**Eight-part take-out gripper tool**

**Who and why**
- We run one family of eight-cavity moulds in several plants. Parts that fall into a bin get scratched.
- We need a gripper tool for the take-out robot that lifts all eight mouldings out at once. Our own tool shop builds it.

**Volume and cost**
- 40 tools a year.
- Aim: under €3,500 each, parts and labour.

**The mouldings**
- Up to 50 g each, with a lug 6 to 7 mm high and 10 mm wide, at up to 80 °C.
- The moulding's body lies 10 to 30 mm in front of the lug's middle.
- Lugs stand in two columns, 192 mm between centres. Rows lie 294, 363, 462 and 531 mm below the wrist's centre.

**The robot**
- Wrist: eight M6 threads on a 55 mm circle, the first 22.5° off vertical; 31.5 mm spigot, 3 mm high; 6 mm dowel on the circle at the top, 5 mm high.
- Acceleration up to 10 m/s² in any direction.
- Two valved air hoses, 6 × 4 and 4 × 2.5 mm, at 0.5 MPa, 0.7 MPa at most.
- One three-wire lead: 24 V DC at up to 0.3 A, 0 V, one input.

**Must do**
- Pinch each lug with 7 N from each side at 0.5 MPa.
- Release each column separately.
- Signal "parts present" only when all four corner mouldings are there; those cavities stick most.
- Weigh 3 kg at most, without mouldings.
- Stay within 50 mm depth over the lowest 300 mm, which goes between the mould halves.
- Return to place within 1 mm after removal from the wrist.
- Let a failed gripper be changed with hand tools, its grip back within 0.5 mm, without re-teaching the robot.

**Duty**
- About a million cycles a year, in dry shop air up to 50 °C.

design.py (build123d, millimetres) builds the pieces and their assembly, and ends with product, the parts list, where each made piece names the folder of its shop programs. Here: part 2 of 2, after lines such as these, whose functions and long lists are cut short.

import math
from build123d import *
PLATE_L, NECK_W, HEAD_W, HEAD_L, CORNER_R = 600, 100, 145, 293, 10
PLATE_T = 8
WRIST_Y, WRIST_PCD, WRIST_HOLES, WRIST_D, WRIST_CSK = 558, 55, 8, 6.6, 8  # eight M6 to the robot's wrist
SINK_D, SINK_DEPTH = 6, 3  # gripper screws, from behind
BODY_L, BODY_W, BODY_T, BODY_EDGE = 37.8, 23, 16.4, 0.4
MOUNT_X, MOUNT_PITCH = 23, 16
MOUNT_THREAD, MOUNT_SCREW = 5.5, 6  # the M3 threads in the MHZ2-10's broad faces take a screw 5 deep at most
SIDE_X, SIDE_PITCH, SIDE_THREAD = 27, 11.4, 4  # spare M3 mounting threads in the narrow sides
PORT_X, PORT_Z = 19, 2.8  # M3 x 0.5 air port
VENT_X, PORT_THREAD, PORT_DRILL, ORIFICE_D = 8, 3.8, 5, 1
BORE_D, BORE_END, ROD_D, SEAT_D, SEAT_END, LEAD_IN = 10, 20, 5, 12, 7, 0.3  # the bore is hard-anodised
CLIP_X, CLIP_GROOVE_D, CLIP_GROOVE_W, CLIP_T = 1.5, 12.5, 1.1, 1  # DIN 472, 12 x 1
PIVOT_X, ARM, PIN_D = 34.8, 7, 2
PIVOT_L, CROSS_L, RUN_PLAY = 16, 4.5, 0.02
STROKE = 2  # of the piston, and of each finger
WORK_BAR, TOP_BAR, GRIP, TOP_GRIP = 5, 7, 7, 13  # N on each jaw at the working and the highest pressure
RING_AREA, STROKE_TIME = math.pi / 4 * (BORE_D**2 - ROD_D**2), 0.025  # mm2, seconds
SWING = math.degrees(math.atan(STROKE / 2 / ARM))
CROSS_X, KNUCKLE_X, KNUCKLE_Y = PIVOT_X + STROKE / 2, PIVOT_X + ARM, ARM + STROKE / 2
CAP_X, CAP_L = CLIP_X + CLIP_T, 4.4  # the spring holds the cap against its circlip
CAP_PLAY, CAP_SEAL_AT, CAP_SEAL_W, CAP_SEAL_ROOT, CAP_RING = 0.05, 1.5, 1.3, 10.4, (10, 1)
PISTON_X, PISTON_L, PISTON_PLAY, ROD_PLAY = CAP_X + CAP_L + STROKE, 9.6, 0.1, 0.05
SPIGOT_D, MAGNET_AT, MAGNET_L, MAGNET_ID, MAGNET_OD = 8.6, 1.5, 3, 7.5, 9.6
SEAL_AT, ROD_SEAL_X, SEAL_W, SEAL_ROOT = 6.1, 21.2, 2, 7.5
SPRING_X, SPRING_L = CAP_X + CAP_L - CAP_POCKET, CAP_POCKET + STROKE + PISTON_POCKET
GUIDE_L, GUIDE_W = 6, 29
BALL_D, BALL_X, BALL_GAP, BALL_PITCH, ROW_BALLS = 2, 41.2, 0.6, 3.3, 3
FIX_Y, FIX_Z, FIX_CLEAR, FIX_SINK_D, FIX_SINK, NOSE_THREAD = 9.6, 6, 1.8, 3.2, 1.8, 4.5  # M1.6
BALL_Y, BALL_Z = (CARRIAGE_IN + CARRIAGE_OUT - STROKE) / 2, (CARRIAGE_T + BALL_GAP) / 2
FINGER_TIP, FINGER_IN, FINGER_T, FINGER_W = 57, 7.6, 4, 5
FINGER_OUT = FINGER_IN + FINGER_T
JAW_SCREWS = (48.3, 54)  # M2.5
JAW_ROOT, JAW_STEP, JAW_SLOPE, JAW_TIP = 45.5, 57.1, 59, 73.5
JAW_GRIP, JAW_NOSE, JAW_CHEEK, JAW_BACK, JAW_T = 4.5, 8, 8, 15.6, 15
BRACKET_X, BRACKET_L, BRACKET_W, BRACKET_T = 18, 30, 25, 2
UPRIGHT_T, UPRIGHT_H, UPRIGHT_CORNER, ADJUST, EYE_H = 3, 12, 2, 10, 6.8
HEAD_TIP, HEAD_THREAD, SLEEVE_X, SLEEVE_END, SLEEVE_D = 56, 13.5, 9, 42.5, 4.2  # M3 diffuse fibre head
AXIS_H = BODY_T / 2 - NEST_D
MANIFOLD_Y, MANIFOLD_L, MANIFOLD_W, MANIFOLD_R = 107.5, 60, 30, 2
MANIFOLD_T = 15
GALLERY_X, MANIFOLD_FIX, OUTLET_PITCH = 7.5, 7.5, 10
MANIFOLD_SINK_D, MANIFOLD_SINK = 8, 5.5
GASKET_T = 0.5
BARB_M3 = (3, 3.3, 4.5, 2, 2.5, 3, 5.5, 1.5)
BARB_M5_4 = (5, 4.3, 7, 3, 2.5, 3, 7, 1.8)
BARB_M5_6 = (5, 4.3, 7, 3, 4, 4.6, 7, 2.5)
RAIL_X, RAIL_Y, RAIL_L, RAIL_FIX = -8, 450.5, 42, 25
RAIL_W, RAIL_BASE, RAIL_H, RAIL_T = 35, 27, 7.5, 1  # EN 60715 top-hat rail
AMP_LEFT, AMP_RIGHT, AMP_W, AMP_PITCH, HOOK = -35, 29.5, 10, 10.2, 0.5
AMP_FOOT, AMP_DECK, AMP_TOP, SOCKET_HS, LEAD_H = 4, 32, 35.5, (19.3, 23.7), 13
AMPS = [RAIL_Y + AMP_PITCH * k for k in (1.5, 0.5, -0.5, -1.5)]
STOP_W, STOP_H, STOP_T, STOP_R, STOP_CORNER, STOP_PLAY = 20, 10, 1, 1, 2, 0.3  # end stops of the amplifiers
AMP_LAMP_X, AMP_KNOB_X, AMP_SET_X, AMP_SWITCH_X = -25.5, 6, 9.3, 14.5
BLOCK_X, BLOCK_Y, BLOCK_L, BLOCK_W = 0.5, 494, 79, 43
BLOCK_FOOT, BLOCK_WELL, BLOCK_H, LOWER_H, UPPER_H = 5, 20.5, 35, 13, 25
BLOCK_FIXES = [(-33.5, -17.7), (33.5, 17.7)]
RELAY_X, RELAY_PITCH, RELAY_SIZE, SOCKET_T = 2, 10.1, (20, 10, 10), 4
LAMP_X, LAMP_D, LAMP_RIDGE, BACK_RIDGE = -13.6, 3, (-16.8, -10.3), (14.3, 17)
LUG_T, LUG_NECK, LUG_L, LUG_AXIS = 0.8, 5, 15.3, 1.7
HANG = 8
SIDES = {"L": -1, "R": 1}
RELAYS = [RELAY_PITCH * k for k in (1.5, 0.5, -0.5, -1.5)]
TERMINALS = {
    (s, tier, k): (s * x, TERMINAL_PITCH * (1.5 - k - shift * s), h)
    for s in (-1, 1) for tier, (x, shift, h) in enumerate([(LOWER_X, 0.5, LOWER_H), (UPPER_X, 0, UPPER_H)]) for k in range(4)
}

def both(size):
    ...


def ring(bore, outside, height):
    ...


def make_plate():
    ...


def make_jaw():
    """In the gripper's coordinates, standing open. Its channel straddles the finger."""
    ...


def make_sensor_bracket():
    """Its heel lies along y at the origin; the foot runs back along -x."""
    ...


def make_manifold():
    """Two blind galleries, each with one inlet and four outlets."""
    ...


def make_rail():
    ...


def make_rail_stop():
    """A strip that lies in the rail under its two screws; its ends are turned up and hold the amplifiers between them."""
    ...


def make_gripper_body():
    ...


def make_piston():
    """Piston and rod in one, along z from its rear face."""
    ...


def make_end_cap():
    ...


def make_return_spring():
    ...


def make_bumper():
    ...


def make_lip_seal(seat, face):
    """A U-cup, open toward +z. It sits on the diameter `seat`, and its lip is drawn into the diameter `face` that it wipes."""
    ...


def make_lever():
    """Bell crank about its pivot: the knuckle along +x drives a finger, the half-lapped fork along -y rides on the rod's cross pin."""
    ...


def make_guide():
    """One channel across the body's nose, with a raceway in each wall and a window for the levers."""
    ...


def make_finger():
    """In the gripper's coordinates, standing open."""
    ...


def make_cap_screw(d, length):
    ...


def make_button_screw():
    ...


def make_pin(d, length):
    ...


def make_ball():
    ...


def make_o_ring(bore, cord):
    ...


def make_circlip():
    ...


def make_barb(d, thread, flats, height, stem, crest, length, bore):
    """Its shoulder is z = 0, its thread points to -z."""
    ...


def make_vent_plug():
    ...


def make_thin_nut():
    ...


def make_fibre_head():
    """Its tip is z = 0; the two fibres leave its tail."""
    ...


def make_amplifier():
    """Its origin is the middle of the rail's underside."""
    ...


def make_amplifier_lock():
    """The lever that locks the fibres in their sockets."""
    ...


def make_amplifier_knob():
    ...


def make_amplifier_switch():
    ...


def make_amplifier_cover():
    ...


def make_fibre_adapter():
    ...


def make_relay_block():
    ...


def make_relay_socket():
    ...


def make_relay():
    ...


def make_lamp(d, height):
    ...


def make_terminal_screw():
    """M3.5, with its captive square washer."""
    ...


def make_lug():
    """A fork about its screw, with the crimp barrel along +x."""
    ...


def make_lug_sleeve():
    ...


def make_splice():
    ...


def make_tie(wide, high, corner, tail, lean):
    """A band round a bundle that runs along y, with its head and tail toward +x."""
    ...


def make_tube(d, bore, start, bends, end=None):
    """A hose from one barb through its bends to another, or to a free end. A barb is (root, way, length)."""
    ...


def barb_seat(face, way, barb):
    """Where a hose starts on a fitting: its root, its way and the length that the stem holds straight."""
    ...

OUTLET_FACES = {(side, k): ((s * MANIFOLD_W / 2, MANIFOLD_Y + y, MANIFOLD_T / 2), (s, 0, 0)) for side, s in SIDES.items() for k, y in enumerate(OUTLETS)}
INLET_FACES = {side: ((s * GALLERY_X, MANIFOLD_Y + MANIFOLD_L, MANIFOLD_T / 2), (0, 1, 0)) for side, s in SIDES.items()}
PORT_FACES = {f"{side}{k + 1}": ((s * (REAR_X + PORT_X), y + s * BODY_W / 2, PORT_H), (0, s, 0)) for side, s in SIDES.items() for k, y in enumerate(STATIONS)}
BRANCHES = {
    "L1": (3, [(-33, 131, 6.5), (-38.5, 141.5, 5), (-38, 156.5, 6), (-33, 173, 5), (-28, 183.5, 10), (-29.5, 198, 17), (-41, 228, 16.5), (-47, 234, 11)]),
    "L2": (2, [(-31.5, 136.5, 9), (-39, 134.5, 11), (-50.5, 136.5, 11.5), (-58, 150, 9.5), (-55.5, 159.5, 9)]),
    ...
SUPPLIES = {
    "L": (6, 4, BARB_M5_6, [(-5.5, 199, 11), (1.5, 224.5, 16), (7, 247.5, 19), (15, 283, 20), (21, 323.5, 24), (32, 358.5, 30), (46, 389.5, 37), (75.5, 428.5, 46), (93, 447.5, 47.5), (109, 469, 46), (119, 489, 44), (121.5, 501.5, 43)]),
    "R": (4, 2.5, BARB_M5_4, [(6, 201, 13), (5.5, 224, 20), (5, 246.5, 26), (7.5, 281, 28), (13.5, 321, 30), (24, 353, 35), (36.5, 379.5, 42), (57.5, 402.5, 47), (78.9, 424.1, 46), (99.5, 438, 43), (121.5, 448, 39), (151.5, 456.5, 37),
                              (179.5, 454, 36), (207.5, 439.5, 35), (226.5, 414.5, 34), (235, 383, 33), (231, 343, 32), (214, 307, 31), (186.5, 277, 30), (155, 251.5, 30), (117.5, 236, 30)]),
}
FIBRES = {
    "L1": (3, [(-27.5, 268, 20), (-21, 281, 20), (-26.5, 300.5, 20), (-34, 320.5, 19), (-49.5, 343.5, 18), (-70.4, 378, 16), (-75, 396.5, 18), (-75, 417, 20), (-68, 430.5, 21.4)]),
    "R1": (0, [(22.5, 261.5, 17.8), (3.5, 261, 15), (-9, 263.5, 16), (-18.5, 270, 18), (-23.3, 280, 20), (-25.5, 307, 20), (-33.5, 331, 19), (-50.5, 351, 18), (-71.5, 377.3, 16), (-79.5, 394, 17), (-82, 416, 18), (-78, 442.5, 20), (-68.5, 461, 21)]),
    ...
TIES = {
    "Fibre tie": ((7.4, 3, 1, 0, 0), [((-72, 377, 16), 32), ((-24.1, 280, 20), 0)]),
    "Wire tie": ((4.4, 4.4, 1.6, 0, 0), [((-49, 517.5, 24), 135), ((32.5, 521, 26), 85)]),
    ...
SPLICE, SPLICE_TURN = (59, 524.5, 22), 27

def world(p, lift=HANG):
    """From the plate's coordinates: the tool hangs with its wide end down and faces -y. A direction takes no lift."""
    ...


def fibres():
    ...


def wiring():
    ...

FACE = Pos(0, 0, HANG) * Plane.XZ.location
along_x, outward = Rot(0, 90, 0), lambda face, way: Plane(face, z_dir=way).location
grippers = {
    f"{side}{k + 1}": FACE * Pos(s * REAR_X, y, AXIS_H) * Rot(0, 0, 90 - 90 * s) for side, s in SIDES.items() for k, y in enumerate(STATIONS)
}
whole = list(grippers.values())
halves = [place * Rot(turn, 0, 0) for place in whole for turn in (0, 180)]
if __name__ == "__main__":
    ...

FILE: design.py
    pistons = [place * Pos(PISTON_X, 0, 0) * along_x for place in whole]
    caps = [place * Pos(CAP_X, 0, 0) * along_x for place in whole]
    rows = [place * Pos(BALL_X, BALL_Y, z) for place in halves for z in (-BALL_Z, BALL_Z)]
    sensed = [grippers[name] * Pos(0, 0, BODY_T / 2) for name in FIBRES]
    eyes = [place * Pos(0, 0, EYE_H) * along_x for place in sensed]
    manifold = FACE * Pos(0, MANIFOLD_Y)
    small_ports = [FACE * outward(*port) for port in (*[PORT_FACES[name] for name in grippers], *OUTLET_FACES.values())]
    inlets = [FACE * outward(*port) for port in INLET_FACES.values()]
    amps = [FACE * Pos(RAIL_X, y) for y in AMPS]
    relays = FACE * Pos(BLOCK_X, BLOCK_Y)
    lugs = [relays * Pos(*at) * Rot(0, 0, 90 - 90 * s) for (s, _, _), at in TERMINALS.items()]

    body, piston, cap, spring, bumper = make_gripper_body(), make_piston(), make_end_cap(), make_return_spring(), make_bumper()
    lever, guide, finger, jaw, bracket = make_lever(), make_guide(), make_finger(), make_jaw(), make_sensor_bracket()
    piston_seal, rod_seal, cap_seal = make_lip_seal(SEAL_ROOT, BORE_D), make_lip_seal(SEAL_ROOT, ROD_D - ROD_PLAY), make_o_ring(*CAP_RING)
    magnet, circlip, ball, vent, barb = ring(MAGNET_ID, MAGNET_OD, MAGNET_L), make_circlip(), make_ball(), make_vent_plug(), make_barb(*BARB_M3)
    cross_pin, pivot = make_pin(PIN_D, CROSS_L), make_pin(PIN_D, PIVOT_L)
    m16, m25, m3 = make_cap_screw(1.6, 8), make_cap_screw(2.5, 10), make_cap_screw(3, MOUNT_SCREW)
    m4_long, m4_short, button = make_cap_screw(4, 16), make_cap_screw(4, 12), make_button_screw()
    small_gasket, large_gasket = ring(3, 4.8, GASKET_T), ring(5, 7.6, GASKET_T)
    head, nut, sleeve, adapter = make_fibre_head(), make_thin_nut(), ring(3, SLEEVE_D, SLEEVE_END - SLEEVE_X), make_fibre_adapter()
    amplifier, cover, lock, knob, switch = make_amplifier(), make_amplifier_cover(), make_amplifier_lock(), make_amplifier_knob(), make_amplifier_switch()
    relay, lamp, amp_lamp = make_relay(), make_lamp(LAMP_D, 3), make_lamp(2.4, 1.5)
    terminal, lug, lug_sleeve = make_terminal_screw(), make_lug(), make_lug_sleeve()
    tube = {name: make_tube(4, 2.5, barb_seat(*OUTLET_FACES[name[0], k], BARB_M3), bends, barb_seat(*PORT_FACES[name], BARB_M3)) for name, (k, bends) in BRANCHES.items()}
    tube |= {side: make_tube(d, bore, barb_seat(*INLET_FACES[side], fitting), bends) for side, (d, bore, fitting, bends) in SUPPLIES.items()}
    tie = {name: [FACE * Pos(*at) * Rot(0, 0, turn) * shape for shape in [make_tie(*sizes)] for at, turn in copies] for name, (sizes, copies) in TIES.items()}

    assembly = Compound(children=[
        FACE * make_plate(),  # Plate-1
        *[place * body for place in whole],  # Gripper body
        *[place * piston for place in pistons],  # Piston
        *[place * Pos(0, 0, SEAL_AT) * piston_seal for place in pistons],  # Piston seal
        *[place * outward((ROD_SEAL_X + SEAL_W, 0, 0), (-1, 0, 0)) * rod_seal for place in whole],  # Rod seal
        *[place * Pos(0, 0, MAGNET_AT) * magnet for place in pistons],  # Magnet
        *[place * Pos(0, 0, PISTON_L) * bumper for place in pistons],  # Bumper
        *[place * Pos(CROSS_X, 0, -CROSS_L / 2) * cross_pin for place in whole],  # Cross pin
        *[place * Pos(SPRING_X, 0, 0) * along_x * spring for place in whole],  # Return spring
        *[place * cap for place in caps],  # End cap
        *[place * Pos(0, 0, CAP_SEAL_AT + CAP_SEAL_W / 2) * cap_seal for place in caps],  # Cap seal
        *[place * Pos(0, 0, -CLIP_T) * circlip for place in caps],  # Circlip
        *[place * Pos(PIVOT_X, ARM) * Rot(0, 0, SWING) * lever for place in halves],  # Lever
        *[place * Pos(PIVOT_X, ARM, -PIVOT_L / 2) * pivot for place in halves],  # Pivot pin
        *[place * finger for place in halves],  # Finger
        *[place * Pos(0, BALL_PITCH * (k - (ROW_BALLS - 1) / 2)) * ball for place in rows for k in range(ROW_BALLS)],  # Ball
        *[place * guide for place in whole],  # Guide
        *[place * Pos(BODY_L + GUIDE_L - FIX_SINK, y, FIX_Z) * along_x * m16 for place in halves for y in (-FIX_Y, FIX_Y)],  # Guide screw
        *[place * jaw for place in halves],  # Jaw
        *[place * outward((x, JAW_BACK, 0), (0, 1, 0)) * m25 for place in halves for x in JAW_SCREWS],  # Jaw screw
        *[place * outward((VENT_X, BODY_W / 2, PORT_Z), (0, 1, 0)) * vent for place in whole],  # Vent plug
        *[place * outward((MOUNT_X, y, SINK_DEPTH - PLATE_T - AXIS_H), (0, 0, -1)) * m3 for place in whole for y in both(MOUNT_PITCH)],  # Gripper screw
        *[place * small_gasket for place in small_ports],  # Gasket M3
        *[place * Pos(0, 0, GASKET_T) * barb for place in small_ports],  # Barb M3
        *[place * Pos(BRACKET_X + BRACKET_L, 0) * bracket for place in sensed],  # Sensor bracket
        *[place * Pos(MOUNT_X, y, BRACKET_T) * m3 for place in sensed for y in both(MOUNT_PITCH)],  # Bracket screw
        *[place * Pos(0, 0, HEAD_TIP) * head for place in eyes],  # Fibre head
        *[place * Pos(0, 0, SLEEVE_X) * sleeve for place in eyes],  # Fibre sleeve
        *[place * Pos(0, 0, BRACKET_X + BRACKET_L - UPRIGHT_T - 1.5) * nut for place in eyes],  # Lock nut
        manifold * make_manifold(),  # Manifold-1
        *[manifold * Pos(x, MANIFOLD_FIX, MANIFOLD_T - MANIFOLD_SINK) * m4_long for x in (-GALLERY_X, GALLERY_X)],  # Manifold screw
        *[place * large_gasket for place in inlets],  # Gasket M5
        inlets[0] * Pos(0, 0, GASKET_T) * make_barb(*BARB_M5_6),  # Left inlet barb-1
        inlets[1] * Pos(0, 0, GASKET_T) * make_barb(*BARB_M5_4),  # Right inlet barb-1
        FACE * tube["L"],  # Supply tube L-1
        FACE * tube["R"],  # Supply tube R-1
        FACE * tube["L1"],  # Tube L1-1
        FACE * tube["L2"],  # Tube L2-1
        FACE * tube["L3"],  # Tube L3-1
        FACE * tube["L4"],  # Tube L4-1
        FACE * tube["R1"],  # Tube R1-1
        FACE * tube["R2"],  # Tube R2-1
        FACE * tube["R3"],  # Tube R3-1
        FACE * tube["R4"],  # Tube R4-1
        FACE * Pos(RAIL_X, RAIL_Y) * make_rail(),  # Rail-1
        FACE * Pos(RAIL_X, RAIL_Y, RAIL_T) * make_rail_stop(),  # Rail stop-1
        *[FACE * Pos(RAIL_X, RAIL_Y + y, RAIL_T + STOP_T) * button for y in both(RAIL_FIX)],  # Rail screw
        *[place * amplifier for place in amps],  # Amplifier
        *[place * Pos(0, 0, AMP_DECK) * cover for place in amps],  # Amplifier cover
        *[place * Pos(0, 0, AMP_DECK) * lock for place in amps],  # Amplifier lock
        *[place * Pos(AMP_LAMP_X, 0, AMP_DECK) * amp_lamp for place in amps],  # Amplifier lamp
        *[place * Pos(AMP_KNOB_X, 0, AMP_DECK) * knob for place in amps],  # Amplifier trimmer
        *[place * Pos(AMP_SWITCH_X, 0, AMP_DECK) * switch for place in amps],  # Amplifier switch
        *[place * outward((AMP_LEFT, 0, h), (-1, 0, 0)) * adapter for place in amps for h in SOCKET_HS],  # Fibre adapter
        relays * make_relay_block(),  # Relay block-1
        relays * Pos(0, 0, BLOCK_WELL) * make_relay_socket(),  # Relay socket-1
        *[relays * Pos(RELAY_X, y, BLOCK_WELL + SOCKET_T) * relay for y in RELAYS],  # Relay
        *[relays * Pos(LAMP_X, y, BLOCK_H - 3) * lamp for y in RELAYS],  # Relay lamp
        *[place * Pos(0, 0, LUG_T) * terminal for place in lugs],  # Terminal screw
        *[relays * Pos(x, y, BLOCK_FOOT) * m4_short for x, y in BLOCK_FIXES],  # Block screw
        *[place * lug for place in lugs],  # Lug
        *[place * Pos(LUG_NECK, 0, LUG_AXIS) * along_x * lug_sleeve for place in lugs],  # Lug sleeve
        FACE * Pos(*SPLICE) * Rot(0, 0, SPLICE_TURN) * along_x * make_splice(),  # Splice-1
        *tie["Fibre tie"],  # Fibre tie
        *tie["Wire tie"],  # Wire tie
        *tie["Branch tie"],  # Branch tie
        *tie["Lower tie"],  # Lower tie
        *tie["Middle tie"],  # Middle tie
        *tie["Top coil tie"],  # Top coil tie
        *tie["Side coil tie"],  # Side coil tie
        *tie["Supply tie"],  # Supply tie
        *tie["Tube tie"],  # Tube tie
    ])

    def of(piece, index, each=1):
        """The copies of a piece that belong to unit number `index`, where each unit has `each` of them."""
        return [f"{piece}-{index * each + k + 1}" for k in range(each)]

    def point(place, *p):
        return [round(v, 4) for v in (place * Pos(*p)).position]

    def way(place, *v):
        return [round(c, 4) + 0 for c in ((place * Pos(*v)).position - place.position).normalized()]

    def put(copies, direction, travel):
        return {"put": copies, "from": direction, "travel": travel}

    def male(d, pitch, start, end):
        return [{"male": True, "d": d, "pitch": pitch, "from": [0, 0, start], "to": [0, 0, end]}]

    def female(d, pitch, mouths, way, length):
        return [{"male": False, "d": d, "pitch": pitch, "from": list(p), "to": [round(v + length * w, 3) for v, w in zip(p, way)]} for p in mouths]

    def made(folder, material, finish, **more):
        return {"folder": folder, "material": material, "finish": finish, **more}

    def bought(name, material, finish, **more):
        return {"bought": name, "material": material, "finish": finish, **more}

    GRIPPER = "parallel air gripper MHZ2-10S: 10 mm bore, single-acting, normally open, 4 mm stroke, 7 N at 0.5 MPa, 0.7 MPa at most, with linear ball guide"
    # Each part of the bought gripper: how many it has, material and finish.
    GRIPPER_PARTS = {
        "Gripper body": (1, "aluminium 6063-T6", "anodised aluminium"),
        "Guide": (1, "stainless steel 420", "stainless steel"),
        "Guide screw": (4, "alloy steel 42CrMo4", "blackened steel"),
        "Ball": (4 * ROW_BALLS, "bearing steel 100Cr6", "chrome"),
        "Finger": (2, "stainless steel 420", "stainless steel"),
        "Lever": (2, "stainless steel 420", "stainless steel"),
        "Pivot pin": (2, "stainless steel 420", "steel"),
        "Piston": (1, "stainless steel 303", "stainless steel"),
        "Cross pin": (1, "bearing steel 100Cr6", "steel"),
        "Piston seal": (1, "rubber NBR", "black rubber"),
        "Rod seal": (1, "rubber NBR", "black rubber"),
        "Magnet": (1, "rubber NBR", "dark brown rubber"),
        "Bumper": (1, "rubber NBR", "black rubber"),
        "Return spring": (1, "stainless spring steel 301", "stainless steel"),
        "End cap": (1, "aluminium 6061-T6", "aluminium"),
        "Cap seal": (1, "rubber NBR", "black rubber"),
        "Circlip": (1, "spring steel", "blackened steel"),
        "Vent plug": (1, "brass C360", "nickel"),
    }
    gripper = {piece: bought(GRIPPER, material, finish) for piece, (_, material, finish) in GRIPPER_PARTS.items()}
    gripper["Gripper body"]["threads"] = female(3, 0.5, [(x, BODY_W / 2, PORT_Z) for x in (PORT_X, VENT_X)], (0, -1, 0), PORT_THREAD)
    for s in (-1, 1):
        gripper["Gripper body"]["threads"] += [
            *female(3, 0.5, [(MOUNT_X, y, s * BODY_T / 2) for y in both(MOUNT_PITCH)], (0, 0, -s), MOUNT_THREAD),
            *female(3, 0.5, [(SIDE_X, s * BODY_W / 2, z) for z in both(SIDE_PITCH)], (0, -s, 0), SIDE_THREAD),
            *female(1.6, 0.35, [(BODY_L, y, s * FIX_Z) for y in (-FIX_Y, FIX_Y)], (-1, 0, 0), NOSE_THREAD),
        ]
    gripper["Finger"]["threads"] = female(2.5, 0.45, [(x, FINGER_OUT, 0) for x in JAW_SCREWS], (0, -1, 0), FINGER_T)
    gripper["Guide screw"]["threads"], gripper["Vent plug"]["threads"] = male(1.6, 0.35, 0, -8), male(3, 0.5, 0, -3)

    FRONT, BACK, TOP = [0, -1, 0], [0, 1, 0], [0, 0, 1]
    bodies, joins, joints, loops, stops, springs, drives, tools, flows = {"tool": ["Plate-1"]}, [], [], [], [], [], [], [], []
    rated, peak = (math.floor(RING_AREA * pressure / 10) for pressure in (WORK_BAR, TOP_BAR))  # N on the piston
    # Every screw and plug that isn't a terminal is set with medium threadlocker.
    order = [{"put": ["Plate-1"]}]
    for n, (name, g) in enumerate(grippers.items()):
        (case,), (rod,), (end,) = of("Gripper body", n), of("Piston", n), of("End cap", n)
        nose, rear, port, front = way(g, 1, 0, 0), way(g, -1, 0, 0), way(g, 0, 1, 0), way(g, 0, 0, 1)
        bodies[f"piston {name}"] = [c for piece in ("Piston", "Piston seal", "Magnet", "Bumper", "Cross pin") for c in of(piece, n)]
        joints.append({"name": f"grip {name}", "type": "slide", "on": "tool", "moves": f"piston {name}", "at": point(g, PISTON_X + PISTON_L, 0, 0), "axis": rear, "range": [0, STROKE]})
        stops += [{"joint": f"grip {name}", "at": 0, "between": [*of("Bumper", n), case]}, {"joint": f"grip {name}", "at": STROKE, "between": [rod, end]}]
        drives.append({"joint": f"grip {name}", "by": [case, rod], "rated": rated, "peak": peak, "speed": round(STROKE / STROKE_TIME)})
        supply = SUPPLIES[name[0]][3]
        inlet = Vector(supply[-1]) + (Vector(supply[-2]) - Vector(supply[-1])).normalized() * 3
        flows.append({"of": "air", "bar": WORK_BAR, "in": world(inlet), "out": point(g, PORT_X, BODY_W / 2 - PORT_DRILL + 1, PORT_Z), "bore": ORIFICE_D})
        springs.append({"copy": of("Return spring", n)[0], "from": ["tool", point(g, SPRING_X, 0, 0)], "to": [f"piston {name}", point(g, SPRING_X + SPRING_L, 0, 0)]})
        tools.append({"on": of("Jaw", 2 * n)[0], "at": point(g, (JAW_STEP + JAW_TIP) / 2, 0, 0), "payload_kg": 0.05})
        steps = [{"put": [c for piece, (each, _, _) in GRIPPER_PARTS.items() for c in of(piece, n, each)]}]
        for m, half in zip((2 * n, 2 * n + 1), "ab"):
            h, (crank,), (slider,) = halves[m], of("Lever", m), of("Finger", m)
            outside = way(h, 0, 1, 0)
            bodies[f"lever {name}{half}"] = [crank]
            bodies[f"jaw {name}{half}"] = [slider, *of("Jaw", m), *of("Jaw screw", m, 2)]
            joints += [
                {"name": f"lever {name}{half}", "type": "hinge", "on": "tool", "moves": f"lever {name}{half}", "at": point(h, PIVOT_X, ARM, 0), "axis": way(h, 0, 0, -1), "range": [0, 2 * SWING]},
                {"name": f"jaw {name}{half}", "type": "slide", "on": "tool", "moves": f"jaw {name}{half}", "at": point(h, BALL_X, BALL_Y, 0), "axis": way(h, 0, -1, 0), "range": [0, STROKE]},
            ]
            loops += [
                {"between": [f"lever {name}{half}", f"piston {name}"], "type": "slot", "at": point(h, CROSS_X, 0, 0), "axis": front, "along": way(h, -STROKE / 2, ARM, 0)},
                {"between": [f"jaw {name}{half}", f"lever {name}{half}"], "type": "slot", "at": point(h, KNUCKLE_X, KNUCKLE_Y, 0), "axis": front, "along": nose},
            ]
            steps += [put(of("Jaw", m), outside, 14), put(of("Jaw screw", m, 2), outside, 12)]
        steps += [put(of("Gasket M3", n), port, 5), put(of("Barb M3", n), port, 6)]
        if name in FIBRES:
            k = list(FIBRES).index(name)
            steps += [
                {"group": f"sensor {name}", "steps": [
                    {"put": of("Fibre head", k) + of("Fibre sleeve", k)}, put(of("Lock nut", k), nose, 15), put(of("Sensor bracket", k), nose, 40)]},
                put([f"@sensor {name}"], front, 15), put(of("Bracket screw", k, 2), front, 12),
            ]
        order += [{"group": f"gripper {name}", "steps": steps}, put([f"@gripper {name}"], FRONT, 30), put(of("Gripper screw", n, 2), BACK, 12)]

    steps = [{"put": ["Manifold-1"]}, put(of("Gasket M5", 0, 2), TOP, 5), put(["Left inlet barb-1", "Right inlet barb-1"], TOP, 8)]
    for row, s in enumerate(SIDES.values(), len(grippers) // 4):
        steps += [put(of("Gasket M3", row, 4), [s, 0, 0], 5), put(of("Barb M3", row, 4), [s, 0, 0], 6)]
    order += [{"group": "manifold", "steps": steps}, put(["@manifold"], FRONT, 30), put(of("Manifold screw", 0, 2), FRONT, 22)]
    order += [put(["Rail-1"], FRONT, 12), put(["Rail stop-1"], FRONT, 12), put(of("Rail screw", 0, 2), FRONT, 12)]
    for k in range(4):
        parts = [c for piece in ("", " cover", " lock", " lamp", " trimmer", " switch") for c in of("Amplifier" + piece, k)]
        # the amplifier's lock lever clamps the adapters, and lets them go again
        joins += [[parts[0], "Rail-1", "snap"], *[[c, parts[0], "press"] for c in of("Fibre adapter", k, 2)]]
        order += [put(parts, FRONT, 40), put(of("Fibre adapter", k, 2), [-1, 0, 0], 14)]
    order += [
        put(["Relay block-1", "Relay socket-1", *of("Relay lamp", 0, 4), *of("Terminal screw", 0, 16)], FRONT, 40),
        put(of("Block screw", 0, 2), FRONT, 40), *[put(of("Relay", k), FRONT, 16) for k in range(4)],
        *[put(of("Lug", k) + of("Lug sleeve", k), [s, 0, 0], 12) for k, (s, _, _) in enumerate(TERMINALS)],
    ]
    joins += [[c, "Relay block-1", "press"] for c in ["Relay socket-1", *of("Relay lamp", 0, 4)]]  # soldered to the board inside the bought block
    joins += [[c, "Relay socket-1", "press"] for c in of("Relay", 0, 4)]  # plugged into spring contacts
    # each hose is bent by hand and stretched over its barbs, one end after the other
    for n, name in enumerate(grippers):
        outlet = len(grippers) + list(OUTLET_FACES).index((name[0], BRANCHES[name][0]))
        joins += [[f"Tube {name}-1", *of("Barb M3", k), "press"] for k in (n, outlet)]
    joins += [["Supply tube L-1", "Left inlet barb-1", "press"], ["Supply tube R-1", "Right inlet barb-1", "press"]]
    order += [put([f"Tube {name}-1"], FRONT, 40) for name in ("L1", "L2", "L3", "L4", "R1", "R2", "R3", "R4")]
    order += [put([f"Supply tube {side}-1"], TOP, 12) for side in SIDES]
    order += [put(["Splice-1"], FRONT, 30), *[{"put": [copy], "in_place": "tied"} for name, (_, copies) in TIES.items() for copy in of(name, 0, len(copies))]]
    joins += [["Branch tie-1", "Tube L1-1", "tie"], ["Lower tie-1", "Tube L3-1", "tie"], ["Middle tie-1", "Supply tube L-1", "tie"],
              ["Supply tie-1", "Supply tube L-1", "tie"], ["Tube tie-1", "Supply tube L-1", "tie"]]

    AMPLIFIER = "fibre-optic amplifier, 12-24 V DC 35 mA, NPN output 100 mA, for 35 mm rail"
    RELAY_BLOCK = "terminal block for four relays, 24 V DC, with lamps and coil diodes"
    FIBRE_UNIT, LUG = "diffuse fibre unit M3, two 1.2 mm fibres", "insulated fork lug 1.25-3.5"
    row = lambda side, to: {f"grip {name}": to for name in grippers if name[0] in side}

    product = {
        "name": "Eight-gripper take-out tool for injection moulding",
        "yearly": 40,
        "part_of": "take-out robot of an injection moulding machine",
        "stands": False,
        "mounted": ["Plate-1"],
        "pieces": {
            "Plate": made("plate", "aluminium 6061-T6", "aluminium"),
            "Jaw": made("jaw", "aluminium 7075-T6", "#4d463c anodised aluminium"),
            "Sensor bracket": made("sensor_bracket", "aluminium 6061-T6", "aluminium"),
            "Manifold": made("manifold", "aluminium 6061-T6", "aluminium"),
            "Rail": made("rail", "aluminium 6063-T6", "aluminium"),
            "Rail stop": made("rail_stop", "aluminium 5052-H32", "aluminium"),
            **gripper,
            "Jaw screw": {"bought": "ISO4762 M2.5x10", "finish": "blackened steel"},
            "Gripper screw": {"bought": f"ISO4762 M3x{MOUNT_SCREW}", "finish": "blackened steel"},
            "Bracket screw": {"bought": f"ISO4762 M3x{MOUNT_SCREW}", "finish": "blackened steel"},
            "Manifold screw": {"bought": "ISO4762 M4x16", "finish": "blackened steel"},
            "Block screw": {"bought": "ISO4762 M4x12", "finish": "blackened steel"},
            "Rail screw": {"bought": "ISO7380 M4x8", "finish": "blackened steel"},
            "Lock nut": {"bought": "ISO4035 M3"},
            "Gasket M3": bought("sealing washer M3, NBR-coated steel", "stainless steel 304", "dark grey rubber"),
            "Gasket M5": bought("sealing washer M5, NBR-coated steel", "stainless steel 304", "dark grey rubber"),
            "Barb M3": bought("barb fitting M3 for 4 x 2.5 tube, 1 MPa", "brass C360", "nickel", threads=male(3, 0.5, 0, -BARB_M3[1])),
            "Left inlet barb": bought("barb fitting M5 for 6 x 4 tube, 1 MPa", "brass C360", "nickel", threads=male(5, 0.8, 0, -BARB_M5_6[1])),
            "Right inlet barb": bought("barb fitting M5 for 4 x 2.5 tube, 1 MPa", "brass C360", "nickel", threads=male(5, 0.8, 0, -BARB_M5_4[1])),
            **{f"Supply tube {side}": bought(f"polyurethane air tube {d} x {bore}, 0.8 MPa, supply {side}", "TPU", "clear", tube=d) for side, (d, bore, _, _) in SUPPLIES.items()},
            **{f"Tube {name}": bought(f"polyurethane air tube 4 x 2.5, 0.8 MPa, branch {name}", "TPU", "clear", tube=4) for name in BRANCHES},
            "Fibre head": bought(FIBRE_UNIT, "stainless steel 303", "stainless steel", threads=male(3, 0.5, 0, -HEAD_THREAD)),
            "Fibre sleeve": bought(FIBRE_UNIT, "PVC", "#e6e6d8 plastic"),
            "Fibre adapter": bought("fibre adapter 1.2 to 2.2", "ABS", "black plastic"),
            "Amplifier": bought(AMPLIFIER, "ABS", "#23252e plastic", grams=20),
            "Amplifier cover": bought(AMPLIFIER, "PC", "#2a2e44 clear plastic"),
            "Amplifier lock": bought(AMPLIFIER, "ABS", "#9aa0ac plastic"),
            "Amplifier lamp": bought(AMPLIFIER, "PC", "#8a5a50 plastic"),
            "Amplifier trimmer": bought(AMPLIFIER, "ABS", "#8d9096 plastic"),
            "Amplifier switch": bought(AMPLIFIER, "ABS", "#8d9096 plastic"),
            "Relay block": bought(RELAY_BLOCK, "PBT-GF30 V0", "#b3a676 plastic", grams=45, threads=[
                {"male": False, "d": 3.5, "pitch": 0.6, "from": [x, y, h], "to": [x, y, h - 7]} for x, y, h in TERMINALS.values()]),
            "Relay socket": bought(RELAY_BLOCK, "PBT-GF30 V0", "black plastic"),
            "Relay": bought("plug-in relay 20 x 10 x 10, coil 24 V DC 8 mA, one 5 A contact", "PBT-GF30 V0", "#1c2028 plastic", grams=4),
            "Relay lamp": bought(RELAY_BLOCK, "PC", "#4a1010 plastic"),
            "Terminal screw": bought(RELAY_BLOCK, "mild steel S235", "nickel", threads=male(3.5, 0.6, 0, -5.5)),
            "Lug": bought(LUG, "copper", "tin"),
            "Lug sleeve": bought(LUG, "PVC", "#d0202a plastic"),
            "Splice": bought("closed-end crimp splice CE2", "PA6", "#e4e0c0 plastic"),
            **{name: bought(f"nylon cable tie 2.5 mm, {name.lower()}", "PA6", "#e8e8dc plastic", flexible=True) for name in TIES},
        },
        "bodies": bodies,
        "joins": joins,
        "joints": joints,
        "loops": loops,
        "stops": stops,
        "springs": springs,
        "drives": drives,
        "tools": tools,
        # Air: 0.5 MPa from two 3/2 valves on the robot. Supply tube L feeds the left gallery and grippers L1 to L4, supply tube R the right row.
        # 24 V DC, 0.2 A from the robot's fused I/O supply through the coiled three-core lead: brown +24 V, blue 0 V, black "all parts present".
        # Each fibre head reaches its amplifier by two fibres; each amplifier's lead takes +24 V at its relay's upper right terminal,
        # 0 V at the splice, and pulls the coil's lower right terminal low. The four contacts, on the left, lie in series from +24 V to the signal.
        # The valves and the emergency stop that vents them belong to the robot.
        "cables": [*fibres(), *wiring()],
        "order": order,
        "show": [
            {"move": row("LR", STROKE), "seconds": 0.8}, {"light": True, "seconds": 0.8},
            {"move": row("L", 0), "seconds": 0.7}, {"move": row("R", 0), "seconds": 0.7},
            {"move": row("L", STROKE), "seconds": 0.7}, {"move": row("R", STROKE), "seconds": 0.7},
            {"move": row("LR", 0), "seconds": 0.8},
        ],
        "spec": {
            "grams": 2500,
            "size": [None, None, PLATE_L + HANG],
            "volts": 24,
            "flows": flows,
            # both jaws of a gripper close by the same stroke, with 7 N each at 0.5 MPa
            "work": [{"drive": "grip L1", "by": "fluid", "out": "jaw L1a", "travel": STROKE, "newtons": 2 * GRIP, "rated": rated}],
            "loads": [
                {"in": "Manifold-1", "bar": TOP_BAR}, {"in": "Gripper body-1", "bar": TOP_BAR},
                {"on": "Jaw-1", "newtons": TOP_GRIP, "way": way(halves[0], 0, 1, 0), "at": point(halves[0], (JAW_STEP + JAW_TIP) / 2, JAW_GRIP, 0)},
            ],
            "mates": [["Plate-1", f"PCD {WRIST_PCD}"]],
        },
    }
